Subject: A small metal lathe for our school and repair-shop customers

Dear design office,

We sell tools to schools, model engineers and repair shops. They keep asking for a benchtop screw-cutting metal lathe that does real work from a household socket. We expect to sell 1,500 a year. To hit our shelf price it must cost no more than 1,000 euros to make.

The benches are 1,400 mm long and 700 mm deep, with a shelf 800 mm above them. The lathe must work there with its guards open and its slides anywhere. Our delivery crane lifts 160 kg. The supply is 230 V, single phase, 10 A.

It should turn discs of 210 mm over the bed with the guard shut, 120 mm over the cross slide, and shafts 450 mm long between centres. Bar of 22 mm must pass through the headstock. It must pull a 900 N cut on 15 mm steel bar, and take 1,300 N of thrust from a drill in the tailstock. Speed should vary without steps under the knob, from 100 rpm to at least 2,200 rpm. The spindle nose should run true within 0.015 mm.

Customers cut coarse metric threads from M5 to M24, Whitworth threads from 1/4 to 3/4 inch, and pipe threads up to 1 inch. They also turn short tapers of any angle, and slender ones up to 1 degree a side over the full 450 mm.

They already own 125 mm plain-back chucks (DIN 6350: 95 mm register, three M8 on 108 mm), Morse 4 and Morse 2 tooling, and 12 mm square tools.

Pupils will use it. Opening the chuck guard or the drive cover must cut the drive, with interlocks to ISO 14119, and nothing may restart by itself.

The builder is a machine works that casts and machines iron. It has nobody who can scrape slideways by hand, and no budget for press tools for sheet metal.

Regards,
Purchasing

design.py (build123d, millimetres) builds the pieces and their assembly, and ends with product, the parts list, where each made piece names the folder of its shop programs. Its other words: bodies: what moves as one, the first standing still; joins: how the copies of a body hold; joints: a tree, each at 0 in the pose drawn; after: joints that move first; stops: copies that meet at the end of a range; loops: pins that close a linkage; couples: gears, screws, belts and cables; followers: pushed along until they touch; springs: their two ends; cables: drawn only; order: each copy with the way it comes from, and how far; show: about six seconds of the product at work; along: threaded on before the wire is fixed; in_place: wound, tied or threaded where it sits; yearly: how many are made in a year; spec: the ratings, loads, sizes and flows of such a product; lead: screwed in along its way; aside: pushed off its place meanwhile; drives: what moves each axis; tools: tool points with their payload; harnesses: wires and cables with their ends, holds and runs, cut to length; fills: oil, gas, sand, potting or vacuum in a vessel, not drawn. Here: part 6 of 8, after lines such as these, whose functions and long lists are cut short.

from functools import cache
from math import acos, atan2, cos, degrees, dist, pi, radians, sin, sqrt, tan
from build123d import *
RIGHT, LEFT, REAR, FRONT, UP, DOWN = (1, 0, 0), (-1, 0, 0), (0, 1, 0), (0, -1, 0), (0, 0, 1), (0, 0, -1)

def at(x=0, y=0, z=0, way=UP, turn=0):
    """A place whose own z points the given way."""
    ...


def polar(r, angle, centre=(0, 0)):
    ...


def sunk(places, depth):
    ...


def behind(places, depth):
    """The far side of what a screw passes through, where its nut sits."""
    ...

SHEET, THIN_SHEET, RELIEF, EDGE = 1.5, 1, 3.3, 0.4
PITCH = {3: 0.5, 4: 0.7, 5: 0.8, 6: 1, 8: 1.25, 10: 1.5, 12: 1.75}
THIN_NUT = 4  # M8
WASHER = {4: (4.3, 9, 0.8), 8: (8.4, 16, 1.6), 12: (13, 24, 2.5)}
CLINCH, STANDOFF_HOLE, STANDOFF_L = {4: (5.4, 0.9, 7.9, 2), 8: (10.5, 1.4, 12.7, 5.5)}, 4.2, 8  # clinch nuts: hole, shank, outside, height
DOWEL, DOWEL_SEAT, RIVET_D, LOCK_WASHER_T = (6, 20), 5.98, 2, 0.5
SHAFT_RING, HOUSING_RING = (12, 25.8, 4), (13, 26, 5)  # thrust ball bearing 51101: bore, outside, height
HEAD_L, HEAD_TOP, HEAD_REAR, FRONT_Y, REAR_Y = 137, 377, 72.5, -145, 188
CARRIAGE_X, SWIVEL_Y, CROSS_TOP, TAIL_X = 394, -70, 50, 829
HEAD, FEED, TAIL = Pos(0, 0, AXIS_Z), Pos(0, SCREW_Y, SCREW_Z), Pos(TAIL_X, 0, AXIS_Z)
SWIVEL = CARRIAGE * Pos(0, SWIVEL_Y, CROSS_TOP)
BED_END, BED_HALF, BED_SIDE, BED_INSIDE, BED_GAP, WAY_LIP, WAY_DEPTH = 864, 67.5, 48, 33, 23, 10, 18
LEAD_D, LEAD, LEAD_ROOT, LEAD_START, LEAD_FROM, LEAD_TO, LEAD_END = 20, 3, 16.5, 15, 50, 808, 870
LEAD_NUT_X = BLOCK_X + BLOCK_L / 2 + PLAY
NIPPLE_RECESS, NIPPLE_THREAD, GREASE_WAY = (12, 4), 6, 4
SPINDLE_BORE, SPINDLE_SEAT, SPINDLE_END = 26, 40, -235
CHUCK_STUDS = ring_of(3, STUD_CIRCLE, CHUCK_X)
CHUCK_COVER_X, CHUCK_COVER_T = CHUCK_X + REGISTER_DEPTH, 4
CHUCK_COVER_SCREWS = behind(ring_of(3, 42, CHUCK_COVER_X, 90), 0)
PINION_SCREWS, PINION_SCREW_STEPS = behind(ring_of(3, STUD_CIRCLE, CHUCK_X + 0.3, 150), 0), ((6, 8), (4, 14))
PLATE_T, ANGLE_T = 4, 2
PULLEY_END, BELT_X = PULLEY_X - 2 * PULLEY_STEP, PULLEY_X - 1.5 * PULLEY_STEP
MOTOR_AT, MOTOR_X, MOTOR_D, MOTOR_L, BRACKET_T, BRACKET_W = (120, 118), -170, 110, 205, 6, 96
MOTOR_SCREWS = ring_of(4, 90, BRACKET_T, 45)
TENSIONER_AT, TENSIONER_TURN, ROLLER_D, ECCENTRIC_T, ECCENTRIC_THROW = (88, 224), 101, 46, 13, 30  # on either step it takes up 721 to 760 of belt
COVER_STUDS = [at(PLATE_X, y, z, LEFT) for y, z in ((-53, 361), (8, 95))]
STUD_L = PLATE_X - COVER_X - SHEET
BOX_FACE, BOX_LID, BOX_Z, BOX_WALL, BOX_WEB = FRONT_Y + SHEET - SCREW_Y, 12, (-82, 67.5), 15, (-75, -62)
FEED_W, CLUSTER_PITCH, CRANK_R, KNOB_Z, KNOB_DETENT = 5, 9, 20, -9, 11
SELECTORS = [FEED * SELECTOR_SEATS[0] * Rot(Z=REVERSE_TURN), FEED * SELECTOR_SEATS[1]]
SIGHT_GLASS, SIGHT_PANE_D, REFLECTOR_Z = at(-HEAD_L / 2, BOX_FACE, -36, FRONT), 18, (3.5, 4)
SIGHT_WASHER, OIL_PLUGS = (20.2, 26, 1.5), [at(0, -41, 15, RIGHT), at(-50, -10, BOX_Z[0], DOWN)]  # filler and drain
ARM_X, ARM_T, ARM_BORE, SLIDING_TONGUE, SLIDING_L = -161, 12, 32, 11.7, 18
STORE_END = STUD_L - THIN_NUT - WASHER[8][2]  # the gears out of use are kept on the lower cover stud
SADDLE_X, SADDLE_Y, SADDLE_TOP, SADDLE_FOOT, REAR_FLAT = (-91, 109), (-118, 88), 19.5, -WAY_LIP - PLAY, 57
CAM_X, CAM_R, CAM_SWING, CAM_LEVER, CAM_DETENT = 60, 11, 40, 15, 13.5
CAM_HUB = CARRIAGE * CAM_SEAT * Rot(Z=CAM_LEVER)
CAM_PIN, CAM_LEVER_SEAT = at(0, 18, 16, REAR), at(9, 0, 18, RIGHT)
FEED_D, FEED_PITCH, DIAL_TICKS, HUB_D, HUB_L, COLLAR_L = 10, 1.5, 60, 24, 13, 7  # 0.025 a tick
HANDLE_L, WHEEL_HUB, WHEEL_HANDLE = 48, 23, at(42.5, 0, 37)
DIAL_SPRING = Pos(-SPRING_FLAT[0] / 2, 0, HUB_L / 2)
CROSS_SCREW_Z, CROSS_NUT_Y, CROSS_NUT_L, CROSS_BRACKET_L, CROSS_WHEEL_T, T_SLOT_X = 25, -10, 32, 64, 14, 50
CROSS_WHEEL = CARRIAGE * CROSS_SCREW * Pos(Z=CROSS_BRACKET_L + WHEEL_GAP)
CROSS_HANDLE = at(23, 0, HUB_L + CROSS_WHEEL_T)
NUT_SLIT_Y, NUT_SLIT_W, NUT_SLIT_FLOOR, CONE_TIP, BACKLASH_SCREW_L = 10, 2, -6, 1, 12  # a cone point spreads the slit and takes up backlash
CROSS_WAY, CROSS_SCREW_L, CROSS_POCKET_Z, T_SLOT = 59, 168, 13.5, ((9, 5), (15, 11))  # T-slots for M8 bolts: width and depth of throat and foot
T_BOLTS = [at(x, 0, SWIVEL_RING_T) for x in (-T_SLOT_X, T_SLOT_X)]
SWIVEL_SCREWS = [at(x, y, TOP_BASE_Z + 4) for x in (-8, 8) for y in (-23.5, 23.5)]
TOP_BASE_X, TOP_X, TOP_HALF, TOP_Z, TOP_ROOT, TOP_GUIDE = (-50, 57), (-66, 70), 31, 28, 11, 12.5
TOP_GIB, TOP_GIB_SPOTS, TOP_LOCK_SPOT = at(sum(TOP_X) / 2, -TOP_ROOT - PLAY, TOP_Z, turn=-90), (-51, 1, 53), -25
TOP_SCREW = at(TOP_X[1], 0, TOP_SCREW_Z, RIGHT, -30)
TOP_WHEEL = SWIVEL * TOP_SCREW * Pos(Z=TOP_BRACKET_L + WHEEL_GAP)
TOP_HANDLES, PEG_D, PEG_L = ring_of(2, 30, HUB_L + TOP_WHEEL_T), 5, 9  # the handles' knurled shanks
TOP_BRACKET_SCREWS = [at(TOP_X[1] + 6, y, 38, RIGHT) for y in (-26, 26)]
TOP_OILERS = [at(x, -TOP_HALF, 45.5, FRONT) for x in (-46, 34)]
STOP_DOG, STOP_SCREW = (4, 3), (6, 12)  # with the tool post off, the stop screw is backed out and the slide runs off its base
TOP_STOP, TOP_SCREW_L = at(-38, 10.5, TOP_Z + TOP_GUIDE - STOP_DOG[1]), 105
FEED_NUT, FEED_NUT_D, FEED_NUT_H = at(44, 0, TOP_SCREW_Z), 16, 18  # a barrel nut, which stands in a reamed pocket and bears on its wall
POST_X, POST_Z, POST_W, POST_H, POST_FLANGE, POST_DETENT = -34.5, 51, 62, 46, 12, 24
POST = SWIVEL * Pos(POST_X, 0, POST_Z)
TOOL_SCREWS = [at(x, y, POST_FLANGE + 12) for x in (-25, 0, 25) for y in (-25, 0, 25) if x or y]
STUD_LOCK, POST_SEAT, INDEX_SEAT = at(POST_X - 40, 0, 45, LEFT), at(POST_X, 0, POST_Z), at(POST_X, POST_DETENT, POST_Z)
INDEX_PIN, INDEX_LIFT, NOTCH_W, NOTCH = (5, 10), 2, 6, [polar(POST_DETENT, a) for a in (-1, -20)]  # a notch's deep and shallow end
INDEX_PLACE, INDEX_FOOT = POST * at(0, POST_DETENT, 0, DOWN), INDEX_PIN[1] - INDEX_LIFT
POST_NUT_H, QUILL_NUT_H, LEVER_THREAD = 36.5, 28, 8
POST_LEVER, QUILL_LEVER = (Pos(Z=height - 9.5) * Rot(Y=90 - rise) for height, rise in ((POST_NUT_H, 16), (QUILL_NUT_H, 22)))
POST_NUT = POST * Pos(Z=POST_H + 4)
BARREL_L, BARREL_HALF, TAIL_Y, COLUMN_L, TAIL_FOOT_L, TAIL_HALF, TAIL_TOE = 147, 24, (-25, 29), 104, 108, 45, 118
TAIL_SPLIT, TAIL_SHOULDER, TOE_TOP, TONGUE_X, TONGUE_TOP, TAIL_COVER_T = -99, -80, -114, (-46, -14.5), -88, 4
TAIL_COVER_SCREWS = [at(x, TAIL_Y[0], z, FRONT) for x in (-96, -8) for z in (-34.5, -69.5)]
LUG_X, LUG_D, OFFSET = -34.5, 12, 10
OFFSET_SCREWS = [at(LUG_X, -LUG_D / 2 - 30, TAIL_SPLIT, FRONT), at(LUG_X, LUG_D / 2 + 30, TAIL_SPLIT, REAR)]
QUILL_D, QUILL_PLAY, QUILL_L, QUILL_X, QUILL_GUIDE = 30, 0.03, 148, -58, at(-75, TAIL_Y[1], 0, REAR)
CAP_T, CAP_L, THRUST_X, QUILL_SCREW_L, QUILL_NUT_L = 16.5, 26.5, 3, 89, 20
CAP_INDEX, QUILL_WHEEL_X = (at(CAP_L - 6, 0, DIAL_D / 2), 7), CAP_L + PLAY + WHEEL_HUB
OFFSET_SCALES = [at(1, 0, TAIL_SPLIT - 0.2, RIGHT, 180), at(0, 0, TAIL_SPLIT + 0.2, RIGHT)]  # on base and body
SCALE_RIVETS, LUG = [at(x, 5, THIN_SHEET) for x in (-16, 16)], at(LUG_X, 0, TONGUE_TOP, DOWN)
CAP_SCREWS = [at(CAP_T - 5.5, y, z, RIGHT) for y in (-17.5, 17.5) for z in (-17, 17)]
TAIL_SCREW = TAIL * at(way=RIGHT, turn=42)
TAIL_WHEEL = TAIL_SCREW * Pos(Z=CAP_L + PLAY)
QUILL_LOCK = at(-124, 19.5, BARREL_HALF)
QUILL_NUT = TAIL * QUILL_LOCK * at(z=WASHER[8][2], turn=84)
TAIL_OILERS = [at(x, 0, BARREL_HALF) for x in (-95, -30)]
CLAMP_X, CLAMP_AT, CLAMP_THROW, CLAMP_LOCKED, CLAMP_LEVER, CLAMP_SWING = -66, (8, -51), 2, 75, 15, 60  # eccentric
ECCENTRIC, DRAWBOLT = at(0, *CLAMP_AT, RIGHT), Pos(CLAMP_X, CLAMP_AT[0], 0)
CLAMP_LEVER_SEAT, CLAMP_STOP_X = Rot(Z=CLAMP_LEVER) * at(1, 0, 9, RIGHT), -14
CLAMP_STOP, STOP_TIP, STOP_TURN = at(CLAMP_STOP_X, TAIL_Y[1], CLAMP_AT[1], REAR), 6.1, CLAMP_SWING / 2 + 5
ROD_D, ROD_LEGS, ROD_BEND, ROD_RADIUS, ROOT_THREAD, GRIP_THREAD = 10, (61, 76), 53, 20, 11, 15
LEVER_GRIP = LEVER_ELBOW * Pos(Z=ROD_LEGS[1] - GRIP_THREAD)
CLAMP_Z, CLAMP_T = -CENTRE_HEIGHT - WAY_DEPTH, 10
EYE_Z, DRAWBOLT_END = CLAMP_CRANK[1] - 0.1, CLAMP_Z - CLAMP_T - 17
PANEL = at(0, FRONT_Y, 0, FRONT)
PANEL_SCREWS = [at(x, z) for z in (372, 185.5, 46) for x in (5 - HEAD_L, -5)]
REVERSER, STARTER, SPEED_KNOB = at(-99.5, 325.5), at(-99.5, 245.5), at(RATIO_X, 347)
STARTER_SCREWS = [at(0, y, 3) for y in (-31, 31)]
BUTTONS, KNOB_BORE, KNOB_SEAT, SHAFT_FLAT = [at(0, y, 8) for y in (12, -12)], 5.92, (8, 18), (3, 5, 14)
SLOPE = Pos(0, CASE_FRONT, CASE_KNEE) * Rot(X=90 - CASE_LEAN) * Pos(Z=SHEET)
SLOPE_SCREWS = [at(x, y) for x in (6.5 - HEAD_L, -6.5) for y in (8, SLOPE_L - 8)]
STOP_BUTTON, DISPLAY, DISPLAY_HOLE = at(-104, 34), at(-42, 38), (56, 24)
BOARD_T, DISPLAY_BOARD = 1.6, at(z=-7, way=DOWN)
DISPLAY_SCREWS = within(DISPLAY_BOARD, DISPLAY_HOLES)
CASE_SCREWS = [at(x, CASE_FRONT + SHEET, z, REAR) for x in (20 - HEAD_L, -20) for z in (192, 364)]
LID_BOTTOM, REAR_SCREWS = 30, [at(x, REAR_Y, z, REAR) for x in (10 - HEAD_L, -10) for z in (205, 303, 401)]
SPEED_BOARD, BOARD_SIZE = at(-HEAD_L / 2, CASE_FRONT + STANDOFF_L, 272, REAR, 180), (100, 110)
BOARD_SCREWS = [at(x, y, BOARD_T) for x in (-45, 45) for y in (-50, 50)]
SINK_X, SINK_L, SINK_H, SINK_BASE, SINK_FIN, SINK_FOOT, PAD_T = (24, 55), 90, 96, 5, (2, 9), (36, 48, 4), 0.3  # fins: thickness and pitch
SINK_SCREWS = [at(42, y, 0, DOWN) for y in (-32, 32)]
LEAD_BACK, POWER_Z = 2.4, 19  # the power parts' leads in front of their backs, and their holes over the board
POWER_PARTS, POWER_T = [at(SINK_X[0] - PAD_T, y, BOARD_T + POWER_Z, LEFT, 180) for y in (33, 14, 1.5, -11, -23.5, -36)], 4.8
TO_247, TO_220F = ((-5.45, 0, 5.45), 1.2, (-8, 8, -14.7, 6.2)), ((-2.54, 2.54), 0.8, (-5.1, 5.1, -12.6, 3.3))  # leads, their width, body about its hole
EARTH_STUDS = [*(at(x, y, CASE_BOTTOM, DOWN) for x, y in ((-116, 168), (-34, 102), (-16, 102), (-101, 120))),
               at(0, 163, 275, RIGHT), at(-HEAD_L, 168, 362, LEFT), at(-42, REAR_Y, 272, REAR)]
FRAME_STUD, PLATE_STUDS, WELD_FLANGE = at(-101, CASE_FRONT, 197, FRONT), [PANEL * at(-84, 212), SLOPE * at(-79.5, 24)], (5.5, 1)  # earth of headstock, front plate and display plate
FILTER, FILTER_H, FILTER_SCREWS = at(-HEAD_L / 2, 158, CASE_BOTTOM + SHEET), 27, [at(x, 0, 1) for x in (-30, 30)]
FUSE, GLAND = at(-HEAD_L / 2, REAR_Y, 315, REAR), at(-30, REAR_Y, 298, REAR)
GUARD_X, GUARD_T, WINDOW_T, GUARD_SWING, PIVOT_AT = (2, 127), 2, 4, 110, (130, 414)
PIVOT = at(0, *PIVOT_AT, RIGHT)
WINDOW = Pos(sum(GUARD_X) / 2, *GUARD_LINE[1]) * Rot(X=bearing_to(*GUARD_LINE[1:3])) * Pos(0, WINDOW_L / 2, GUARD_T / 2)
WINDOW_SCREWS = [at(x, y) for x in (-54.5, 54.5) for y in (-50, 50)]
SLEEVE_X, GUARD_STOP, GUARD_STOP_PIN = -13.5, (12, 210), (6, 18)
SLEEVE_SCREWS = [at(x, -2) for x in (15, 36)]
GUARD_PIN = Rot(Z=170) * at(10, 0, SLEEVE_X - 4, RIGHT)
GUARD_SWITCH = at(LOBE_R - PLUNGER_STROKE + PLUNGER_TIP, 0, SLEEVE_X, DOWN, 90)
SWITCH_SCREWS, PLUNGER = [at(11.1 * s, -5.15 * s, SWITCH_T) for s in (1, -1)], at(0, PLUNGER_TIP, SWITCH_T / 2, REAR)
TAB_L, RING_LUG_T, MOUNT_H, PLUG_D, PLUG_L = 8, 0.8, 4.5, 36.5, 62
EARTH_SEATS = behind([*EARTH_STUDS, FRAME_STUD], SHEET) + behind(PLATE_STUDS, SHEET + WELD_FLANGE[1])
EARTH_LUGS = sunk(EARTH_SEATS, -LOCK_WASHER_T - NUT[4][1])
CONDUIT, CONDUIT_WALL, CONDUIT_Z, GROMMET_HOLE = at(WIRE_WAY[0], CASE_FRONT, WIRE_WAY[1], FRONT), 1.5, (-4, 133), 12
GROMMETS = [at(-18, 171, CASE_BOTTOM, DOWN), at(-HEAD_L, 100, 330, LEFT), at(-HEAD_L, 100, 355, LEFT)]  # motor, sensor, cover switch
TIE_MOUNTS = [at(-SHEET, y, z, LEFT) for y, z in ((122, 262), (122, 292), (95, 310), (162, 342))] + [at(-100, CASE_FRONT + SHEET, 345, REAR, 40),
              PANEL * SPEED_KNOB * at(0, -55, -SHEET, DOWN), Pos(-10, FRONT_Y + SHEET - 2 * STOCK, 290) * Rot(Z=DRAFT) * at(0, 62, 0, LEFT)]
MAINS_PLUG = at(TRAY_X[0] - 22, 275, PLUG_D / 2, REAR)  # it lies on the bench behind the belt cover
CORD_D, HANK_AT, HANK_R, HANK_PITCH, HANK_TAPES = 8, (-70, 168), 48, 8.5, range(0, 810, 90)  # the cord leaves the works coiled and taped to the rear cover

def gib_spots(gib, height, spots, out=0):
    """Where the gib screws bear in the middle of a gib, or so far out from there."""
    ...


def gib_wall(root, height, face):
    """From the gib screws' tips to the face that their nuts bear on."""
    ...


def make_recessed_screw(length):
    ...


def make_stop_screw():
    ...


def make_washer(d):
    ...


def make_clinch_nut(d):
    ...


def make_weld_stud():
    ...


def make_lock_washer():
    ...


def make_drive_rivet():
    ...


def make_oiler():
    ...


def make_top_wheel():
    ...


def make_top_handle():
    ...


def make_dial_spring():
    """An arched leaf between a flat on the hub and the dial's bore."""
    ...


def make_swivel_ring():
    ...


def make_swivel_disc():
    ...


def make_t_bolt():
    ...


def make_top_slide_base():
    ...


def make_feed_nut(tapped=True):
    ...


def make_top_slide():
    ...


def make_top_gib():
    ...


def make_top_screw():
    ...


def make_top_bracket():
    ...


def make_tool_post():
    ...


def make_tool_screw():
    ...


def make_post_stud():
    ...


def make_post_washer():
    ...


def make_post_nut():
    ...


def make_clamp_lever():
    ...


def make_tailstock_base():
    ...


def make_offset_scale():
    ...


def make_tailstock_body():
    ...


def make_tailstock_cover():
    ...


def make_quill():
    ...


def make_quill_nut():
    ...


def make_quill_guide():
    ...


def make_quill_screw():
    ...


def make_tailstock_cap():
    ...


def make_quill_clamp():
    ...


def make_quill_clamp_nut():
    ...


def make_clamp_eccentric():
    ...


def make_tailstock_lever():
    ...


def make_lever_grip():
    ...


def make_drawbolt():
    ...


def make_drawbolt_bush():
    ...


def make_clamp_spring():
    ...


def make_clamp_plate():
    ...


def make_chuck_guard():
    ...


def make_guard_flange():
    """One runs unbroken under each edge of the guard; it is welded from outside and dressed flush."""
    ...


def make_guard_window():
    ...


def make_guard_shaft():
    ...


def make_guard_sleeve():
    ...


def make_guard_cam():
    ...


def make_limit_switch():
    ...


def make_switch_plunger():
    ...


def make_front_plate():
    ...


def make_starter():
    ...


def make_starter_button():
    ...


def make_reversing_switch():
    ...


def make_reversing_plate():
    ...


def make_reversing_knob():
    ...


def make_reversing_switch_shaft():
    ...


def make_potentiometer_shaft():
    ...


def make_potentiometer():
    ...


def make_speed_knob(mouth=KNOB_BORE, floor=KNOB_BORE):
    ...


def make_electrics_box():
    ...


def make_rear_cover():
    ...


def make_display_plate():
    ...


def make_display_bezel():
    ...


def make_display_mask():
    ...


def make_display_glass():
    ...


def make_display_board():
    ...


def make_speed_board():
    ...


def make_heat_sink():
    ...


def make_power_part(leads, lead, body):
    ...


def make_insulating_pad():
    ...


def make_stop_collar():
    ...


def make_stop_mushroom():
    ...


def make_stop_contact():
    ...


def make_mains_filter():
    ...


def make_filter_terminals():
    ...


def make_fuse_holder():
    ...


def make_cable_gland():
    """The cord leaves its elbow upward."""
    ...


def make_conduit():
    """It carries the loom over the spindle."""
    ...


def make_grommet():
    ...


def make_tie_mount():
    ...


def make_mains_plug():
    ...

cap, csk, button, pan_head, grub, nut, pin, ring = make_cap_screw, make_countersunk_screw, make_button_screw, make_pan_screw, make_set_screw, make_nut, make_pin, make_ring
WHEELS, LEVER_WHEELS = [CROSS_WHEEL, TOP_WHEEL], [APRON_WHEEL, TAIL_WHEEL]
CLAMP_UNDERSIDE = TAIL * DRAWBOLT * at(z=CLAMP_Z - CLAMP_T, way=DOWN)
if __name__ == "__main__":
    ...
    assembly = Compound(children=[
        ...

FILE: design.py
        *[place * DIAL_SPRING * make_dial_spring() for place in (*WHEELS, TAIL_WHEEL)],  # Dial spring

        SWIVEL * make_swivel_disc(),  # Swivel disc-1
        SWIVEL * make_swivel_ring(),  # Swivel ring-1
        *[SWIVEL * place * make_t_bolt() for place in T_BOLTS],  # T bolt
        *[SWIVEL * place * make_washer(8) for place in T_BOLTS],  # Swivel washer
        *[SWIVEL * place * nut(8, THIN_NUT) for place in sunk(T_BOLTS, -WASHER[8][2])],  # Swivel nut
        *[SWIVEL * place * cap(5, 12) for place in SWIVEL_SCREWS],  # Swivel screw
        SWIVEL * make_top_slide_base(),  # Top slide base-1
        SWIVEL * FEED_NUT * make_feed_nut(),  # Feed nut-1
        SWIVEL * make_top_slide(),  # Top slide-1
        SWIVEL * TOP_STOP * make_stop_screw(),  # Top stop screw-1
        *[SWIVEL * place * make_oiler() for place in TOP_OILERS],  # Top slide oiler
        SWIVEL * TOP_GIB * make_top_gib(),  # Top gib-1
        *[SWIVEL * place * grub(4, 20) for place in gib_spots(TOP_GIB, TOP_GUIDE, TOP_GIB_SPOTS, 20)],  # Top gib screw
        *[SWIVEL * place * nut(4) for place in gib_spots(TOP_GIB, TOP_GUIDE, TOP_GIB_SPOTS, gib_wall(TOP_ROOT, TOP_GUIDE, TOP_HALF))],  # Top gib nut
        *[SWIVEL * place * grub(4, 16) for place in gib_spots(TOP_GIB, TOP_GUIDE, [TOP_LOCK_SPOT], 16)],  # Top lock screw
        SWIVEL * TOP_SCREW * make_top_screw(),  # Top screw-1
        SWIVEL * make_top_bracket(),  # Top bracket-1
        *[SWIVEL * place * cap(4, 16) for place in TOP_BRACKET_SCREWS],  # Top bracket screw
        TOP_WHEEL * make_top_wheel(),  # Top wheel-1
        *[TOP_WHEEL * place * make_top_handle() for place in TOP_HANDLES],  # Top handle
        POST * make_post_stud(),  # Post stud-1
        SWIVEL * STUD_LOCK * cap(3, 35),  # Stud lock screw-1
        INDEX_PLACE * Pos(Z=-INDEX_LIFT) * pin(*INDEX_PIN),  # Index pin-1
        POST * make_tool_post(),  # Tool post-1
        *[POST * place * make_tool_screw() for place in TOOL_SCREWS],  # Tool screw
        POST * Pos(Z=POST_H) * make_post_washer(),  # Post washer-1
        POST_NUT * make_post_nut(),  # Post nut-1
        POST_NUT * POST_LEVER * make_clamp_lever(),  # Clamp lever-1

        TAIL * make_tailstock_base(),  # Tailstock base-1
        TAIL * make_tailstock_body(),  # Tailstock body-1
        TAIL * Pos(LUG_X, 0, TONGUE_TOP - 17) * pin(LUG_D, 30),  # Offset lug-1
        *[TAIL * place * cap(8, 30) for place in OFFSET_SCREWS],  # Offset screw
        *[TAIL * place * make_offset_scale() for place in OFFSET_SCALES],  # Offset scale
        *[TAIL * plate * place * make_drive_rivet() for plate in OFFSET_SCALES for place in SCALE_RIVETS],  # Scale rivet
        TAIL * make_tailstock_cover(),  # Tailstock cover-1
        *[TAIL * place * make_recessed_screw(10) for place in TAIL_COVER_SCREWS],  # Tailstock cover screw
        *[TAIL * place * make_oiler() for place in TAIL_OILERS],  # Tailstock oiler
        TAIL * at(QUILL_X, way=RIGHT) * make_quill(),  # Quill-1
        TAIL * at(QUILL_X, way=RIGHT) * make_quill_nut(),  # Quill nut-1
        TAIL * QUILL_GUIDE * make_quill_guide(),  # Quill guide-1
        TAIL * QUILL_GUIDE * nut(8, THIN_NUT),  # Quill guide nut-1
        TAIL_SCREW * make_quill_screw(),  # Quill screw-1
        TAIL_SCREW * Pos(Z=THRUST_X) * ring(*SHAFT_RING),  # Thrust bearing shaft ring-1
        TAIL_SCREW * Pos(Z=THRUST_X + SHAFT_RING[2]) * ring(*HOUSING_RING),  # Thrust bearing housing ring-1
        TAIL * make_tailstock_cap(),  # Tailstock cap-1
        *[TAIL * place * cap(5, 20) for place in CAP_SCREWS],  # Tailstock cap screw
        TAIL * QUILL_LOCK * make_quill_clamp(),  # Quill clamp-1
        TAIL * QUILL_LOCK * make_washer(8),  # Quill clamp washer-1
        QUILL_NUT * make_quill_clamp_nut(),  # Quill clamp nut-1
        QUILL_NUT * QUILL_LEVER * make_clamp_lever(),  # Clamp lever-2
        TAIL * ECCENTRIC * make_clamp_eccentric(),  # Clamp eccentric-1
        TAIL * ECCENTRIC * CLAMP_LEVER_SEAT * make_tailstock_lever(),  # Tailstock lever-1
        TAIL * ECCENTRIC * CLAMP_LEVER_SEAT * LEVER_GRIP * make_lever_grip(),  # Lever grip-1
        TAIL * ECCENTRIC * at(STOP_TIP + 12, 0, CLAMP_STOP_X, RIGHT) * grub(5, 12),  # Eccentric stop screw-1
        TAIL * DRAWBOLT * make_drawbolt(),  # Drawbolt-1
        TAIL * DRAWBOLT * Pos(Z=TAIL_SPLIT) * make_drawbolt_bush(),  # Drawbolt bush-1
        TAIL * DRAWBOLT * Pos(Z=CLAMP_Z + CLAMP_T) * make_clamp_spring(),  # Clamp spring-1
        TAIL * Pos(CLAMP_X, 0, CLAMP_Z) * make_clamp_plate(),  # Clamp plate-1
        CLAMP_UNDERSIDE * make_washer(12),  # Drawbolt washer-1
        CLAMP_UNDERSIDE * Pos(Z=WASHER[12][2]) * nut(12),  # Drawbolt nut-1

        PANEL * make_front_plate(),  # Front plate-1
        *[PANEL * place * button(4, 10) for place in PANEL_SCREWS],  # Front plate screw
        PANEL * STARTER * make_starter(),  # Starter-1
        PANEL * STARTER * BUTTONS[0] * make_starter_button(),  # Start button-1
        PANEL * STARTER * BUTTONS[1] * make_starter_button(),  # Stop button-1
        *[PANEL * STARTER * place * pan_head(4, 10) for place in STARTER_SCREWS],  # Starter screw
        *[PANEL * STARTER * place * nut(4) for place in behind(STARTER_SCREWS, 3 + SHEET)],  # Starter nut
        PANEL * REVERSER * make_reversing_switch(),  # Reversing switch-1
        PANEL * REVERSER * make_reversing_switch_shaft(),  # Reversing switch shaft-1
        PANEL * REVERSER * make_reversing_plate(),  # Reversing plate-1
        PANEL * REVERSER * make_reversing_knob(),  # Reversing knob-1
        PANEL * SPEED_KNOB * make_potentiometer(),  # Potentiometer-1
        PANEL * SPEED_KNOB * make_potentiometer_shaft(),  # Potentiometer shaft-1
        PANEL * SPEED_KNOB * nut(10, 5),  # Potentiometer nut-1
        PANEL * SPEED_KNOB * make_speed_knob(),  # Speed knob-1

        Pos() * make_electrics_box(),  # Electrics box-1
        *[place * cap(5, 10) for place in CASE_SCREWS],  # Electrics box screw
        Pos() * make_rear_cover(),  # Rear cover-1
        *[place * pan_head(4, 8) for place in REAR_SCREWS],  # Rear cover screw
        *[place * make_clinch_nut(4) for place in behind(REAR_SCREWS, 2 * SHEET)],  # Rear clinch nut
        SLOPE * make_display_plate(),  # Display plate-1
        *[SLOPE * place * button(4, 8) for place in SLOPE_SCREWS],  # Display plate screw
        *[SLOPE * place * make_clinch_nut(4) for place in behind(SLOPE_SCREWS, 2 * SHEET)],  # Slope clinch nut
        SLOPE * DISPLAY * make_display_bezel(),  # Display bezel-1
        SLOPE * DISPLAY * make_display_mask(),  # Display mask-1
        SLOPE * DISPLAY * make_display_glass(),  # Display glass-1
        SLOPE * DISPLAY * DISPLAY_BOARD * make_display_board(),  # Display board-1
        *[SLOPE * DISPLAY * place * pan_head(3, 8) for place in DISPLAY_SCREWS],  # Display screw
        SLOPE * STOP_BUTTON * make_stop_collar(),  # Emergency stop-1
        SLOPE * STOP_BUTTON * make_stop_mushroom(),  # Emergency stop mushroom-1
        SLOPE * STOP_BUTTON * ring(22.3, 46, 1),  # Emergency stop disc-1
        SLOPE * STOP_BUTTON * make_stop_contact(),  # Emergency stop contact-1
        SPEED_BOARD * make_speed_board(),  # Speed board-1
        *[SPEED_BOARD * place * ring(3, STANDOFF_HOLE, STANDOFF_L) for place in sunk(BOARD_SCREWS, STANDOFF_L + BOARD_T)],  # Board standoff
        SPEED_BOARD * make_heat_sink(),  # Heat sink-1

        *[SPEED_BOARD * place * pan_head(3, 8) for place in SINK_SCREWS],  # Heat sink screw
        SPEED_BOARD * at(SINK_X[0], 0, BOARD_T + POWER_Z, LEFT, 180) * make_insulating_pad(),  # Insulating pad-1
        SPEED_BOARD * POWER_PARTS[0] * make_power_part(*TO_247),  # Power transistor-1
        *[SPEED_BOARD * place * make_power_part(*TO_220F) for place in POWER_PARTS[1:]],  # Power diode
        *[SPEED_BOARD * place * pan_head(3, 10) for place in sunk(POWER_PARTS, -POWER_T)],  # Power part screw
        *[SPEED_BOARD * place * pan_head(3, 6) for place in BOARD_SCREWS],  # Board screw
        FILTER * make_mains_filter(),  # Mains filter-1
        FILTER * make_filter_terminals(),  # Filter terminals-1
        *[FILTER * place * pan_head(4, 8) for place in FILTER_SCREWS],  # Filter screw
        *[FILTER * place * nut(4) for place in behind(FILTER_SCREWS, 1 + SHEET)],  # Filter nut
        *[place * ring(0, 4, 12) for place in behind(EARTH_STUDS, 0)],  # Earth stud
        *[place * grub(4, 20) for place in behind([FRAME_STUD], 12)],  # Frame earth stud
        *[place * make_weld_stud() for place in behind(PLATE_STUDS, SHEET)],  # Plate earth stud
        *[place * make_lock_washer() for place in EARTH_SEATS],  # Earth washer
        *[place * nut(4) for place in sunk(EARTH_SEATS, -LOCK_WASHER_T)],  # Earth nut
        *[place * nut(4) for place in sunk(EARTH_LUGS, -RING_LUG_T)],  # Lug nut
        CONDUIT * make_conduit(),  # Conduit-1
        *[place * make_grommet() for place in GROMMETS],  # Grommet
        *[place * make_tie_mount() for place in TIE_MOUNTS],  # Tie mount
        MAINS_PLUG * make_mains_plug(),  # Mains plug-1
        FUSE * make_fuse_holder(),  # Fuse holder-1
        *[place * nut(12, 6) for place in behind([FUSE], SHEET)],  # Fuse holder nut
        GLAND * make_cable_gland(),  # Cable gland-1
        *[place * nut(16) for place in behind([GLAND], SHEET)],  # Gland nut

        Pos() * make_chuck_guard(),  # Chuck guard-1
        *[Pos(x) * make_guard_flange() for x in (GUARD_X[0], GUARD_X[1] - GUARD_T)],  # Guard flange
        WINDOW * Pos(Z=-GUARD_T) * make_guard_window(),  # Guard window-1
        *[WINDOW * place * cap(3, 10) for place in WINDOW_SCREWS],  # Window screw
        *[WINDOW * place * nut(3) for place in behind(WINDOW_SCREWS, GUARD_T + WINDOW_T)],  # Window nut
        PIVOT * make_guard_shaft(),  # Guard shaft-1
        PIVOT * make_guard_sleeve(),  # Guard sleeve-1
        *[PIVOT * place * button(4, 10) for place in SLEEVE_SCREWS],  # Guard sleeve screw
        PIVOT * Pos(*polar(*GUARD_STOP), SLEEVE_X - 7) * pin(*GUARD_STOP_PIN),  # Guard stop pin-1
        PIVOT * make_guard_cam(),  # Guard cam-1
        PIVOT * GUARD_PIN * Pos(Z=-20) * pin(4, 20),  # Guard cam pin-1
        PIVOT * GUARD_SWITCH * make_limit_switch(),  # Limit switch-1
        PIVOT * GUARD_SWITCH * PLUNGER * make_switch_plunger(),  # Switch plunger-1
        *[PIVOT * GUARD_SWITCH * place * pan_head(3, 16) for place in SWITCH_SCREWS],  # Limit switch screw
    ])


# ======== Product
def copies(text):
    """'Rack, 5 Rack screw, Fork-2, Flange screw-4..6' as a list of copies."""
    names = []
    for item in text.split(", "):
        count, _, rest = item.partition(" ")
        piece, _, span = (f"{rest}-1..{count}" if count.isdigit() else item if "-" in item else f"{item}-1").rpartition("-")
        first, _, last = span.partition("..")
        names += [f"{piece}-{k}" for k in range(int(first), int(last or first) + 1)]
    return names


def spot(place):
    return [round(v, 4) for v in place.position]


def way_of(place):
    return [round(v, 6) for v in place.z_axis.direction]


def thread(male, d, pitch, z0, z1, place=Pos()):
    return {"male": male, "d": d, "pitch": pitch, "from": spot(place * Pos(Z=z0)), "to": spot(place * Pos(Z=z1))}


def made(material, finish, names):
    return {name: {"folder": name.lower().replace(" ", "_"), "material": material, "finish": finish} for name in names.split(", ")}


def bought(article, names, finish=None, **more):
    return {name: {"bought": article, **({"finish": finish} if finish else {}), **more} for name in names.split(", ")}


def joint(name, kind, on, place, span=None, **more):
    """A joint that moves the body of its own name along or about the place's z."""
    return {"name": name, "type": kind, "on": on, "moves": name, "at": spot(place), "axis": way_of(place), **({"range": list(span)} if span else {}), **more}


def couple(follows, drive, ratio, between, **more):
    return {"follows": follows, "drive": drive, **({"ratio": ratio} if ratio else {}), "between": copies(between), **more}


def put(side, travel, *texts):
    """One step for each text, all from the same side; a side is a way or a place."""
    side = way_of(side) if isinstance(side, Location) else side
    return [{"put": [text] if text[0] == "@" else copies(text), "from": side, "travel": travel} for text in texts]


def led(text, *path):
    return {"put": [text] if text[0] == "@" else copies(text), "path": path}


def rings(bearing, k):
    return f"{bearing} bearing shaft ring-{k}, {bearing} bearing housing ring-{k}"


def onto_studs(name):
    floor = [led(f"{name}-{k}", (0, 0, 12), (0, back, 30), (inward, 0, 0), (0, 90, 0)) for k, back, inward in ((1, 0, 10), (2, 15, -5), (3, 15, -15), (4, 15, -4))]
    return [*floor, led(f"{name}-5", (-25, 0, 0), (0, 90, 0)), led(f"{name}-6", (25, 0, 0), (0, 90, 0))]


def group(name, first, *steps):
    return {"group": name, "steps": [{"put": copies(first)}, *steps]}


def terminals(copy, by, frame, places, length=0):
    """The end of a harness on a bought part's terminals, so far out along them."""
    pins = {name: frame * place * Pos(Z=length) for name, place in places.items()}
    middle = sum((pin.position for pin in pins.values()), Vector()) / len(pins)
    return {"on": copy, "by": by, "at": spot(Pos(middle)), "out": way_of([*pins.values()][0]), "pins": {name: spot(pin) for name, pin in pins.items()}}


def outlet(copy, by, place):
    return {"on": copy, "by": by, "at": spot(place), "out": way_of(place)}


def earth_lug(copy, place, out):
    return {"on": copy, "by": "ring M4", "at": spot(place), "out": out, "row": way_of(place)}


def tie(k, bundle):
    place = TIE_MOUNTS[k - 1] * at(z=MOUNT_H + bundle / 2, way=REAR)
    return {"tie": f"Tie mount-{k}", "at": spot(place), "along": way_of(place)}


def hank(angle):
    """A point on the spiral of the coiled cord."""
    x, z = polar(HANK_R + HANK_PITCH * angle / 360, angle, HANK_AT)
    return spot(at(x, REAR_Y + CORD_D / 2 + 0.2, z))


def quarter_turn(angle):
    """The cord's length and way to the tape at that angle."""
    return round(pi / 2 * (HANK_R + HANK_PITCH * (angle - 45) / 360), 1), hank(angle - 45), f"tape{angle}"


GREY, BLACK, SATIN, IRON = "#605f5d paint", "blackened steel", "aluminium", "steel"
PIECES = {
    **made("cast iron", GREY, "Bed, Headstock, Gearbox housing, Gearbox cover, Output flange, Leadscrew block, Saddle, Apron, Pinion bush, Pinion bracket, Tailstock base, Tailstock body, Tailstock cap"),
    **made("ductile iron", GREY, "Swing arm"),
    **made("cast iron", IRON, "Cross slide, Top slide, Top slide base, Swivel disc, Pedestal, Clamp plate"),
    **made("steel DC01", GREY, "Chip tray, Splash wall, Splash side, Splash end, Motor hood, Belt cover, Cover striker, Electrics box, Rear cover, Chip plate"),
    **made("steel DC01", "#c8102e paint", "Chuck guard, Guard flange"),
    **made("steel DC01", "zinc steel", "Sensor bracket, Vee wiper plate, Flat wiper plate, Apron cover"),
    **made("mild steel S235", GREY, "End plate, Motor bracket, Tailstock cover"),
    **made("structural steel S355", "#c8102e paint", "Guard shaft"),
    **made("mild steel S235", BLACK, "Selector crank"),
    **made("alloy steel 42CrMo4", "steel", "Spindle, Input shaft, Output shaft, Idler pinion, Reversing gear, Cluster hub, Cluster gear 32, Cluster gear 24, Output gear 32, Output gear 24, Rack pinion, Clamp eccentric"),
    **made("steel C45", "steel", "Rack, Leadscrew, Quill, Quill screw, Cross screw, Top screw, Countershaft, Fork rod, Apron gear, Handwheel pinion, "
           "Half nut cam, Half nut gib, Cross gib, Top gib, Post stud, Drawbolt, Quill clamp"),
    **made("steel C45", BLACK, ", ".join(f"Change gear {teeth}" for teeth in (20, 25, 30, 45, 50, 60, 65, 70, 75, 80, 85))),
    **made("steel C45", BLACK, "Spindle gear, Gear axle, Sliding block, Spindle nut, Leadscrew nut, Spindle spacer, "
           "Bearing cover, Rear strip, Front strip, Carriage lock, Tool post, Tool screw, T bolt, Quill guide"),
    **made("steel C45", "chrome", "Cross bracket, Top bracket, Swivel ring"),
    **made("free-cutting steel 11SMnPb30", BLACK, "Tensioner eccentric, Tensioner axle, Tensioner roller, Cover stud, Gear stud, Gear spacer, Input collar, Selector shaft, Guard cam, Grease shield"),
    **made("free-cutting steel 11SMnPb30", "chrome", "Dial, Cross dial, End washer, Handle, Handle screw, Top handle, Half nut hub, Post washer, Post nut, Quill clamp nut, Lever grip"),
    **made("alloy steel 42CrMo4", "chrome", "Half nut lever, Clamp lever, Tailstock lever"),
    **made("aluminium 6061-T6", SATIN, "Handwheel, Cross wheel, Top wheel, Spindle pulley, Motor pulley, Guard sleeve"),
    **made("aluminium 6061-T6", "#26262a paint", "Selector knob"),
    **made("aluminium 5052-H32", SATIN, "Front plate, Display plate, Lever plate, Offset scale"),
    **made("bronze CuSn12", "bronze", "Half nut, Cross nut, Feed nut, Quill nut, Pilot bush, Countershaft bush, Shift fork, Drawbolt bush"),
    **made("sintered bronze", "bronze", "Gear bush"),
    **made("brass C360", "brass", "Lock pad, Leadscrew pin"),
    **made("spring steel", "steel", "Detent spring, Clamp spring, Dial spring"),
    **made("rubber NBR", "black rubber", "Vee wiper, Flat wiper, Gearbox gasket"),
    **made("PC", "clear", "Guard window"),
    **made("ABS", "black plastic", "Speed knob"),
    **made("FR4", "green plastic", "Speed board, Display board"),
    **made("aluminium 6063-T6", SATIN, "Heat sink"),
    **made("PVC", "grey plastic", "Conduit"),
    **made("silicone", "grey rubber", "Insulating pad"),
    **bought("MOSFET C3M0065090D 900 V 36 A TO-247", "Power transistor", "black plastic", grams=6),
    **bought("fast diode MURF1560 600 V 15 A TO-220F", "Power diode", "black plastic", grams=2),
    **bought("three-jaw scroll chuck K11-125", "Chuck, Chuck cover, Chuck pinion screw", "steel", material="steel C45"),
    **bought("three-jaw scroll chuck K11-125", "Chuck scroll, Chuck jaw 1, Chuck jaw 2, Chuck jaw 3, Chuck pinion", "steel", material="case-hardening steel 16MnCr5"),
    **bought("permanent-magnet DC motor 110ZYT 180 V 1100 W 4000 rpm, self-ventilated, with a thermal cut-out", "Motor", "black paint", grams=7500),
    **bought("permanent-magnet DC motor 110ZYT 180 V 1100 W 4000 rpm, self-ventilated, with a thermal cut-out", "Motor shaft", "steel", material="steel C45"),
    **bought("V-belt 7M-730", "Belt", "black rubber", material="rubber PU"),
    **bought("taper roller bearing 32009", "Spindle bearing cup, Spindle bearing cone", "steel", material="bearing steel 100Cr6"),
    **bought("thrust ball bearing 51101", "Thrust bearing shaft ring, Thrust bearing housing ring, Block bearing shaft ring, Block bearing housing ring", "steel", material="bearing steel 100Cr6"),
    **bought("thrust ball bearing F10-18M", "Feed bearing shaft ring, Feed bearing housing ring", "steel", material="bearing steel 100Cr6"),
    **bought("oil-filled sintered bush DIN 1850 J 10x14x8", "Feed bush", "bronze", material="sintered bronze"),
    **bought("BEARING 6001", "Roller bearing inner, Roller bearing outer"),
    **bought("BEARING 6202", "Gearbox bearing inner, Gearbox bearing outer"),
    **bought("three-pole no-volt release switch 230 V 16 A", "Starter", "#e8c019 plastic", grams=90),
    **bought("three-pole no-volt release switch 230 V 16 A", "Start button", "#1f9a52 plastic", grams=4),
    **bought("three-pole no-volt release switch 230 V 16 A", "Stop button", "#d8303c plastic", grams=4),
    **bought("rotary reversing switch 250 V 12 A with a control pole that is open at 0", "Reversing switch", "black plastic", grams=90),
    **bought("rotary reversing switch 250 V 12 A with a control pole that is open at 0", "Reversing switch shaft", "steel", grams=6),
    **bought("rotary switch escutcheon 30 x 30", "Reversing plate", "#d8d8da plastic", material="ABS"),
    **bought("rotary switch pointer knob", "Reversing knob", "black plastic", material="ABS"),
    **bought("potentiometer 4k7 1 W", "Potentiometer", "zinc steel", grams=20),
    **bought("potentiometer 4k7 1 W", "Potentiometer shaft", "steel", grams=6),
    **bought("latching emergency stop button 22 mm, 1 NC 240 V 3 A", "Emergency stop, Emergency stop contact", "black plastic", grams=22),
    **bought("latching emergency stop button 22 mm, 1 NC 240 V 3 A", "Emergency stop mushroom", "#d8302c plastic", grams=15),
    **bought("legend disc 46 for a 22 mm button", "Emergency stop disc", "#e8d019 plastic", material="ABS"),
    **bought("four-digit LCD 5 V in a snap-in bezel", "Display bezel", "#2c2e30 plastic", material="ABS"),
    **bought("four-digit LCD 5 V in a snap-in bezel", "Display mask", "#d8d8da plastic", material="ABS"),
    **bought("four-digit LCD 5 V in a snap-in bezel", "Display glass", "#76857c plastic", material="glass"),
    **bought("microswitch with direct opening, IEC 60947-5-1, 1 NC 250 V 6 A", "Limit switch", "black plastic", grams=8),
    **bought("microswitch with direct opening, IEC 60947-5-1, 1 NC 250 V 6 A", "Switch plunger", "red plastic", material="PA6"),
    **bought("enclosed tongue safety switch, direct opening, 1 NC 250 V 6 A", "Cover switch", "black plastic", grams=65),
    **bought("enclosed tongue safety switch, direct opening, 1 NC 250 V 6 A", "Cover switch slide", "red plastic", material="PA6"),
    **bought("angled key for a tongue safety switch", "Switch key", "steel", material="stainless steel 304"),
    **bought("Hall sensor M8x1 5 V", "Speed sensor", "steel", grams=12),
    **bought("mains filter 250 V 10 A", "Mains filter", "zinc steel", grams=65),
    **bought("mains filter 250 V 10 A", "Filter terminals", "black plastic", grams=5),
    **bought("panel fuse holder 5 x 20 with 10 A fuse", "Fuse holder", "black plastic", grams=8),
    **bought("oil sight glass M20x1.5", "Sight glass", "chrome", material="aluminium 6061-T6"),
    **bought("oil sight glass M20x1.5", "Sight glass reflector", "brass", material="brass C260"),
    **bought("oil sight glass M20x1.5", "Sight glass pane", "clear", material="glass"),
    **bought("press-in ball oiler 6 x 6", "Block oiler, Chuck oiler, Axle oiler, Saddle oiler, Apron oiler, Pinion oiler, Cross slide oiler, Top slide oiler, Tailstock oiler", "brass", material="brass C360"),
    **bought("flush grease nipple DIN 3405 A M6", "Grease nipple", "zinc steel", material="free-cutting steel 11SMnPb30"),
    **bought("cone point set screw ISO 4027 M5x12", "Backlash screw", BLACK, material="alloy steel 42CrMo4"),
    **bought("round-head grooved pin ISO 8746 2x5", "Plate rivet, Scale rivet", "brass", material="brass C360"),
    **bought("toothed lock washer DIN 6797 A 4.3", "Earth washer, Bracket washer", "zinc steel", material="spring steel"),
    **bought("ISO7045 M4x8", "Chip plate screw", "brass"),
    **bought("screw plug DIN 908 M10x1", "Oil plug", BLACK, material="steel C45"),
    **bought("hexagon screw plug DIN 910 M10x1", "Drain plug", BLACK, material="steel C45"),
    **bought("sealing washer DIN 7603 20x26x1.5", "Sight glass washer", SATIN, material="aluminium 5052-H32"),
    **bought("sealing washer DIN 7603 10x13.5x1", "Oil plug washer", "copper", material="copper"),
    **bought("countersunk cross-recess screw ISO 7046 M5x20", "Rack screw", "brass", material="cold-heading steel C10C"),
    **bought("countersunk cross-recess screw ISO 7046 M5x10", "Tailstock cover screw", GREY, material="cold-heading steel C10C"),
    **bought("90 degree elbow cable gland M16x1.5", "Cable gland", "black plastic", material="PA6"),
    **bought("rubber grommet 12 x 8", "Grommet", "black rubber", material="rubber NBR"),
    **bought("self-adhesive cable tie mount 19 x 19", "Tie mount", "white plastic", material="PA6"),
    **bought("moulded earthed mains plug CEE 7/4 250 V 16 A", "Mains plug", "black plastic", material="PVC"),
    **bought("gland lock nut M16x1.5", "Gland nut", "black plastic", material="PA6"),
    **bought("dog point set screw ISO 4028 M6x12 with a locking patch", "Top stop screw", BLACK, material="alloy steel 42CrMo4"),
    **bought("shim washer DIN 988 5x10x0.2", "Wheel shim", "steel", material="steel DC01"),
    **bought("shim washer 10x22x1", "Axle washer", "steel", material="steel DC01"),
    **bought("key steel DIN 6880 3x3, 100 long with round ends", "Countershaft key", "steel", material="steel C45"),
    **bought("spring lock washer DIN 7980 6", "Motor washer", BLACK, material="spring steel"),
    **bought("spring lock washer DIN 7980 8", "Motor bracket washer", BLACK, material="spring steel"),
    **bought("self-clinching nut S-M8-1", "Tensioner nut", "zinc steel", material="steel C45"),
    **bought("aluminium weld stud ISO 13918 PT M4x12", "Plate earth stud", SATIN, material="aluminium 5052-H32"),
}
for article, names in {
    "ISO4762 M3x35": "Stud lock screw", "ISO4762 M4x12": "Pinion bush screw", "ISO4762 M4x16": "Top bracket screw",
    "ISO4762 M5x10": "Electrics box screw", "ISO4762 M5x12": "Flange screw, Swivel screw", "ISO4762 M5x16": "Front strip screw", "ISO4762 M5x20": "Tailstock cap screw",
    "ISO4762 M5x50": "Cross lock screw", "ISO4762 M6x12": "Splash side screw, Splash end screw", "ISO4762 M6x16": "Block screw, Motor screw, End plate screw",
    "ISO4762 M6x20": "Gearbox cover screw, Rear strip screw, Cross bracket screw, Pinion bracket screw", "ISO4762 M6x30": "Carriage lock screw", "ISO4762 M6x35": "Follow rest screw",
    "ISO4762 M8x20": "Motor bracket screw", "ISO4762 M8x25": "Tensioner screw", "ISO4762 M8x30": "Headstock screw, Gearbox screw, Offset screw", "ISO4762 M8x35": "Swing arm screw, Apron screw",
    "ISO4017 M4x12": "Bearing cover screw", "ISO4017 M5x35": "Apron gib screw", "ISO10642 M4x12": "Chuck cover screw", "ISO10642 M5x12": "End screw", "ISO10642 M5x16": "Cross nut screw",
    "ISO4026 M5x5": "Leadscrew nut screw", "ISO4026 M4x16": "Top lock screw", "ISO4026 M4x20": "Top gib screw", "ISO4026 M5x6": "Spindle nut screw", "ISO4026 M5x10": "Motor pulley screw", "ISO4026 M5x12": "Eccentric stop screw",
    "ISO4026 M5x16": "Jack screw", "ISO4026 M5x40": "Cross gib screw", "ISO4026 M6x10": "Detent screw", "ISO4026 M8x35": "Chuck stud",
    "ISO4032 M4": "Top gib nut", "ISO4032 M5": "Jack nut, Cross gib nut, Apron gib nut", "ISO4032 M8": "Chuck nut", "ISO4032 M12": "Drawbolt nut", "ISO4035 M8": "Swivel nut, Quill guide nut, Gear stud nut",
    "DIN466 M8": "Cover nut", "ISO7089 M8": "Handwheel washer, Swivel washer, Quill clamp washer, Gear stud washer", "ISO7089 M12": "Drawbolt washer",
}.items():
    PIECES |= bought(article, names, BLACK)
for article, names in {
    "ISO4762 M3x10": "Window screw", "ISO7380 M4x8": "Display plate screw", "ISO7380 M4x10": "Front plate screw, Guard sleeve screw",
    "ISO7045 M3x6": "Board screw", "ISO7045 M3x8": "Display screw, Wiper screw, Heat sink screw", "ISO7045 M3x10": "Power part screw", "ISO7045 M3x16": "Limit switch screw",
    "ISO7045 M4x6": "Apron cover screw", "ISO7045 M4x8": "Sensor bracket screw, Rear cover screw, Filter screw", "ISO7045 M4x30": "Cover switch screw",
    "ISO7045 M4x10": "Starter screw, Switch key screw", "STUD M4x12": "Earth stud", "ISO4026 M4x20": "Frame earth stud", "ISO4032 M3": "Window nut",
    "ISO4032 M4": "Starter nut, Switch key nut, Filter nut, Earth nut, Lug nut", "ISO4032 M8": "Handwheel nut", "ISO4035 M8x1": "Sensor nut", "ISO4035 M10x0.75": "Potentiometer nut", "ISO4035 M12x1": "Fuse holder nut",
}.items():
    PIECES |= bought(article, names, "zinc steel")
for article, names in {
    "ISO2338 4x28": "Knob pin", "ISO2338 4x35": "Hub pin", "ISO2338 5x10": "Selector pin", "ISO2338 12x30": "Offset lug",
    "CLINCH M4": "Rear clinch nut, Slope clinch nut", "STANDOFF M3x8": "Board standoff", "BALL 5": "Detent ball", "MAGNET 6x3": "Magnet", "ORING 14x2.65": "Shaft seal", "ORING 7.5x1.5": "Selector seal",
}.items():
    PIECES |= bought(article, names)
for size, names in {"DIN 7979 5x14": "Half nut pin", "ISO 8733 6x20": "Rack dowel, Block dowel, Pinion bracket dowel", "ISO 8733 8x70": "Idler pin"}.items():
    PIECES |= bought(f"dowel pin with a pulling thread {size}", names, "steel", material="steel C45")
for size, names in {"4x20": "Guard cam pin", "5x10": "Index pin", "6x18": "Guard stop pin"}.items():
    PIECES |= bought(f"hardened dowel pin ISO 8734 {size}", names, "steel", material="bearing steel 100Cr6")
for size, names in {"3x3x8": "Wheel key", "4x4x8": "Output key, Apron gear key", "4x4x14": "Input key, Handwheel key", "4x4x30": "Motor key", "8x7x45": "Spindle key"}.items():
    PIECES |= bought(f"parallel key DIN 6885 A {size}", names, "steel", material="steel C45")
for size, names in {"471 10x1": "Axle circlip", "471 12x1": "Roller circlip, Pinion circlip", "471 15x1": "Gearbox circlip"}.items():
    PIECES |= bought(f"circlip DIN {size}", names, BLACK, material="spring steel", flexible=True)
PIECES["Dial spring"]["flexible"] = True
for name, threads in {
    "Bed": [thread(False, 8, 1.25, -PLATE_T, -16, COVER_STUDS[1])],
    "Headstock": [thread(False, 8, 1.25, -PLATE_T, -21, HEAD.inverse() * COVER_STUDS[0])],
    "Cover stud": [thread(True, 8, 1.25, -2.5, -16), thread(True, 8, 1.25, STUD_L + 2.5, STUD_L + 16)],
    "Gear stud": [thread(True, 8, 1.25, -2.5, -16), thread(True, 8, 1.25, STORE_END + 1.5, STUD_L + 16)],
    "Grease nipple": [thread(True, 6, 1, 0, -NIPPLE_THREAD)],
    "Backlash screw": [thread(True, 5, 0.8, 0, 2 - BACKLASH_SCREW_L)],
    "Rack screw": [thread(True, 5, 0.8, -3.1, -20)],
    "Tailstock cover screw": [thread(True, 5, 0.8, -3.1, -10)],
    "Oil plug": [thread(True, 10, 1, 0, -8)],
    "Drain plug": [thread(True, 10, 1, 0, -8)],
    "Gearbox housing": [thread(False, 10, 1, 0, -12, place) for place in OIL_PLUGS],
    "Spindle": [thread(True, SPINDLE_SEAT, 1.5, PULLEY_END - 1, SPINDLE_END)],
    "Spindle nut": [thread(False, SPINDLE_SEAT, 1.5, PULLEY_END, PULLEY_END - 12)],
    "Chuck": [*(thread(False, 8, 1.25, 0, 15, place) for place in CHUCK_STUDS), *(thread(False, 6, 1, 0.3, -8, place) for place in PINION_SCREWS),
              *(thread(False, 4, 0.7, -CHUCK_COVER_T, -15, place) for place in CHUCK_COVER_SCREWS)],
    "Chuck pinion screw": [thread(True, 6, 1, 0, -6)],
    "Motor": [thread(False, 6, 1, -BRACKET_T, -19, place) for place in MOTOR_SCREWS],
    "Leadscrew": [thread(True, 10, 1, LEAD_NUT_X + 2, LEAD_END)],
    "Leadscrew nut": [thread(False, 10, 1, 0, 12)],
    "Tensioner axle": [thread(True, 10, 1.5, ECCENTRIC_T - 2.5, 0.5)],
    "Tensioner eccentric": [thread(False, 10, 1.5, ECCENTRIC_T, 0)],
    "Tensioner nut": [thread(False, 8, 1.25, -CLINCH[8][1], CLINCH[8][3])],
    "Gear axle": [thread(True, 8, 1.25, 2.5, ARM_T + 4)],
    "Sliding block": [thread(False, 8, 1.25, 4, ARM_T + 5)],
    "Sight glass": [thread(True, 20, 1.5, 0, -9)],
    "Gearbox cover": [thread(False, 20, 1.5, 0, -BOX_LID, SIGHT_GLASS)],
    "Handwheel pinion": [thread(True, 8, 1.25, WHEEL_HUB + 1.5, WHEEL_HUB + 10)],
    "Handle screw": [thread(True, 6, 1, -2, -10)],
    "Handwheel": [thread(False, 6, 1, 0, -13, WHEEL_HANDLE)],
    "Cross wheel": [thread(False, 6, 1, 0, -CROSS_WHEEL_T, CROSS_HANDLE)],
    "Half nut lever": [thread(True, 8, 1.25, 11, 0)],
    "Half nut hub": [thread(False, 8, 1.25, 10, 0, CAM_LEVER_SEAT)],
    "Cross screw": [thread(True, FEED_D, FEED_PITCH, -10, -CROSS_SCREW_L)],
    "Cross nut": [thread(False, FEED_D, FEED_PITCH, CROSS_NUT_L / 2, -CROSS_NUT_L / 2, at(way=FRONT))],
    "Top screw": [thread(True, FEED_D, FEED_PITCH, -10, -TOP_SCREW_L)],
    "Feed nut": [thread(False, FEED_D, FEED_PITCH, FEED_NUT_D / 2, -FEED_NUT_D / 2, at(way=RIGHT))],
    "Top stop screw": [thread(True, STOP_SCREW[0], PITCH[STOP_SCREW[0]], STOP_SCREW[1], STOP_DOG[1])],
    "Quill screw": [thread(True, FEED_D, FEED_PITCH, THRUST_X - 7, -QUILL_SCREW_L), thread(True, 8, 1.25, QUILL_WHEEL_X + 1.5, QUILL_WHEEL_X + 10)],
    "T bolt": [thread(True, 8, 1.25, -6, 6.3)],
    "Drawbolt": [thread(True, 12, 1.75, CLAMP_Z - 4, DRAWBOLT_END)],
    "Quill nut": [thread(False, FEED_D, FEED_PITCH, 0, -QUILL_NUT_L)],
    "Post stud": [thread(True, 10, 1.5, -2, -10), thread(True, 10, 1.5, POST_H - 1, POST_H + 20)],
    "Top slide": [thread(False, 10, 1.5, 0, -10.5, POST_SEAT)],
    "Post nut": [thread(False, 10, 1.5, 0, POST_NUT_H - 18), thread(False, 8, 1.25, LEVER_THREAD, 0, POST_LEVER)],
    "Clamp lever": [thread(True, 8, 1.25, 11, 0)],
    "Quill clamp": [thread(True, 8, 1.25, 0, 12)],
    "Quill clamp nut": [thread(False, 8, 1.25, 0, QUILL_NUT_H - 16), thread(False, 8, 1.25, LEVER_THREAD, 0, QUILL_LEVER)],
    "Quill guide": [thread(True, 8, 1.25, 7, -13.5)],
    "Tailstock body": [thread(False, 8, 1.25, 0, -14, QUILL_GUIDE)],
    "Tailstock lever": [thread(True, ROD_D, 1.5, ROOT_THREAD, 0), thread(True, ROD_D, 1.5, 0, GRIP_THREAD, LEVER_GRIP)],
    "Lever grip": [thread(False, 10, 1.5, 0, GRIP_THREAD + 2)],
    "Clamp eccentric": [thread(False, 10, 1.5, 10, -2, CLAMP_LEVER_SEAT)],
    "Tool screw": [thread(True, 8, 1.25, 32, 4)],
    "Tool post": [thread(False, 8, 1.25, 22, 10, place) for place in TOOL_SCREWS],
    "Reversing switch": [thread(True, 16, 1, -SHEET, 4)],
    "Reversing plate": [thread(False, 16, 1, 0, 5)],
    "Potentiometer": [thread(True, 10, 0.75, -SHEET, 7)],
    "Emergency stop": [thread(True, 22, 1, 0, -14)],
    "Emergency stop contact": [thread(False, 22, 1, -SHEET, -15)],
    "Display bezel": [thread(False, 3, 0.5, -1.6, -8.6, place) for place in DISPLAY_SCREWS],
    "Speed sensor": [thread(True, 8, 1, 0, 30)],
    "Plate earth stud": [thread(True, 4, 0.7, WELD_FLANGE[1], 12)],
    "Fuse holder": [thread(True, 12, 1, 0, -10)],
    "Cable gland": [thread(True, 16, 1.5, 0, -8)],
    "Gland nut": [thread(False, 16, 1.5, 0, 5)],
}.items():
    PIECES[name]["threads"] = threads

DETENTS = {"reverse detent": ("feed reverse", SELECTORS[0] * Pos(Y=-KNOB_DETENT), "Gearbox cover"), "ratio detent": ("feed ratio", SELECTORS[1] * Pos(Y=-KNOB_DETENT), "Gearbox cover"),
           "lever detent": ("half nut lever", CAM_HUB * Pos(-CAM_DETENT), "Apron")}
DIALS = {"cross dial": ("cross wheel", CROSS_WHEEL, "Cross dial"), "top dial": ("top wheel", TOP_WHEEL, "Dial-1"), "quill dial": ("quill wheel", TAIL_WHEEL, "Dial-2")}
CUTTING_FORCE, FEED_FORCE, DRILL_FORCE, MAINS_AMPS, MOTOR_AMPS = 1000, 500, 1500, 7, 9
NUT_TRAVEL = CAM_R / cos(radians(CAM_SWING)) - CAM_R
NUTS_OFF, OFFSET_TURNS = 360 * 12, 360 * OFFSET / 1.25
CLAMP_DROP = CLAMP_THROW * (sin(radians(CLAMP_LOCKED)) - sin(radians(CLAMP_LOCKED - CLAMP_SWING)))
TAIL_RANGE = (CARRIAGE_X + SADDLE_X[1] + 3 - TAIL_X + TAIL_TOE, BED_END - TAIL_X)
CARRIAGE_RANGE = (5.4 - CARRIAGE_X - SADDLE_X[0], TAIL_RANGE[1] - TAIL_RANGE[0])

product = {
    "name": "Benchtop metal lathe 250 x 550",
    "yearly": 1500,
    "pieces": PIECES,
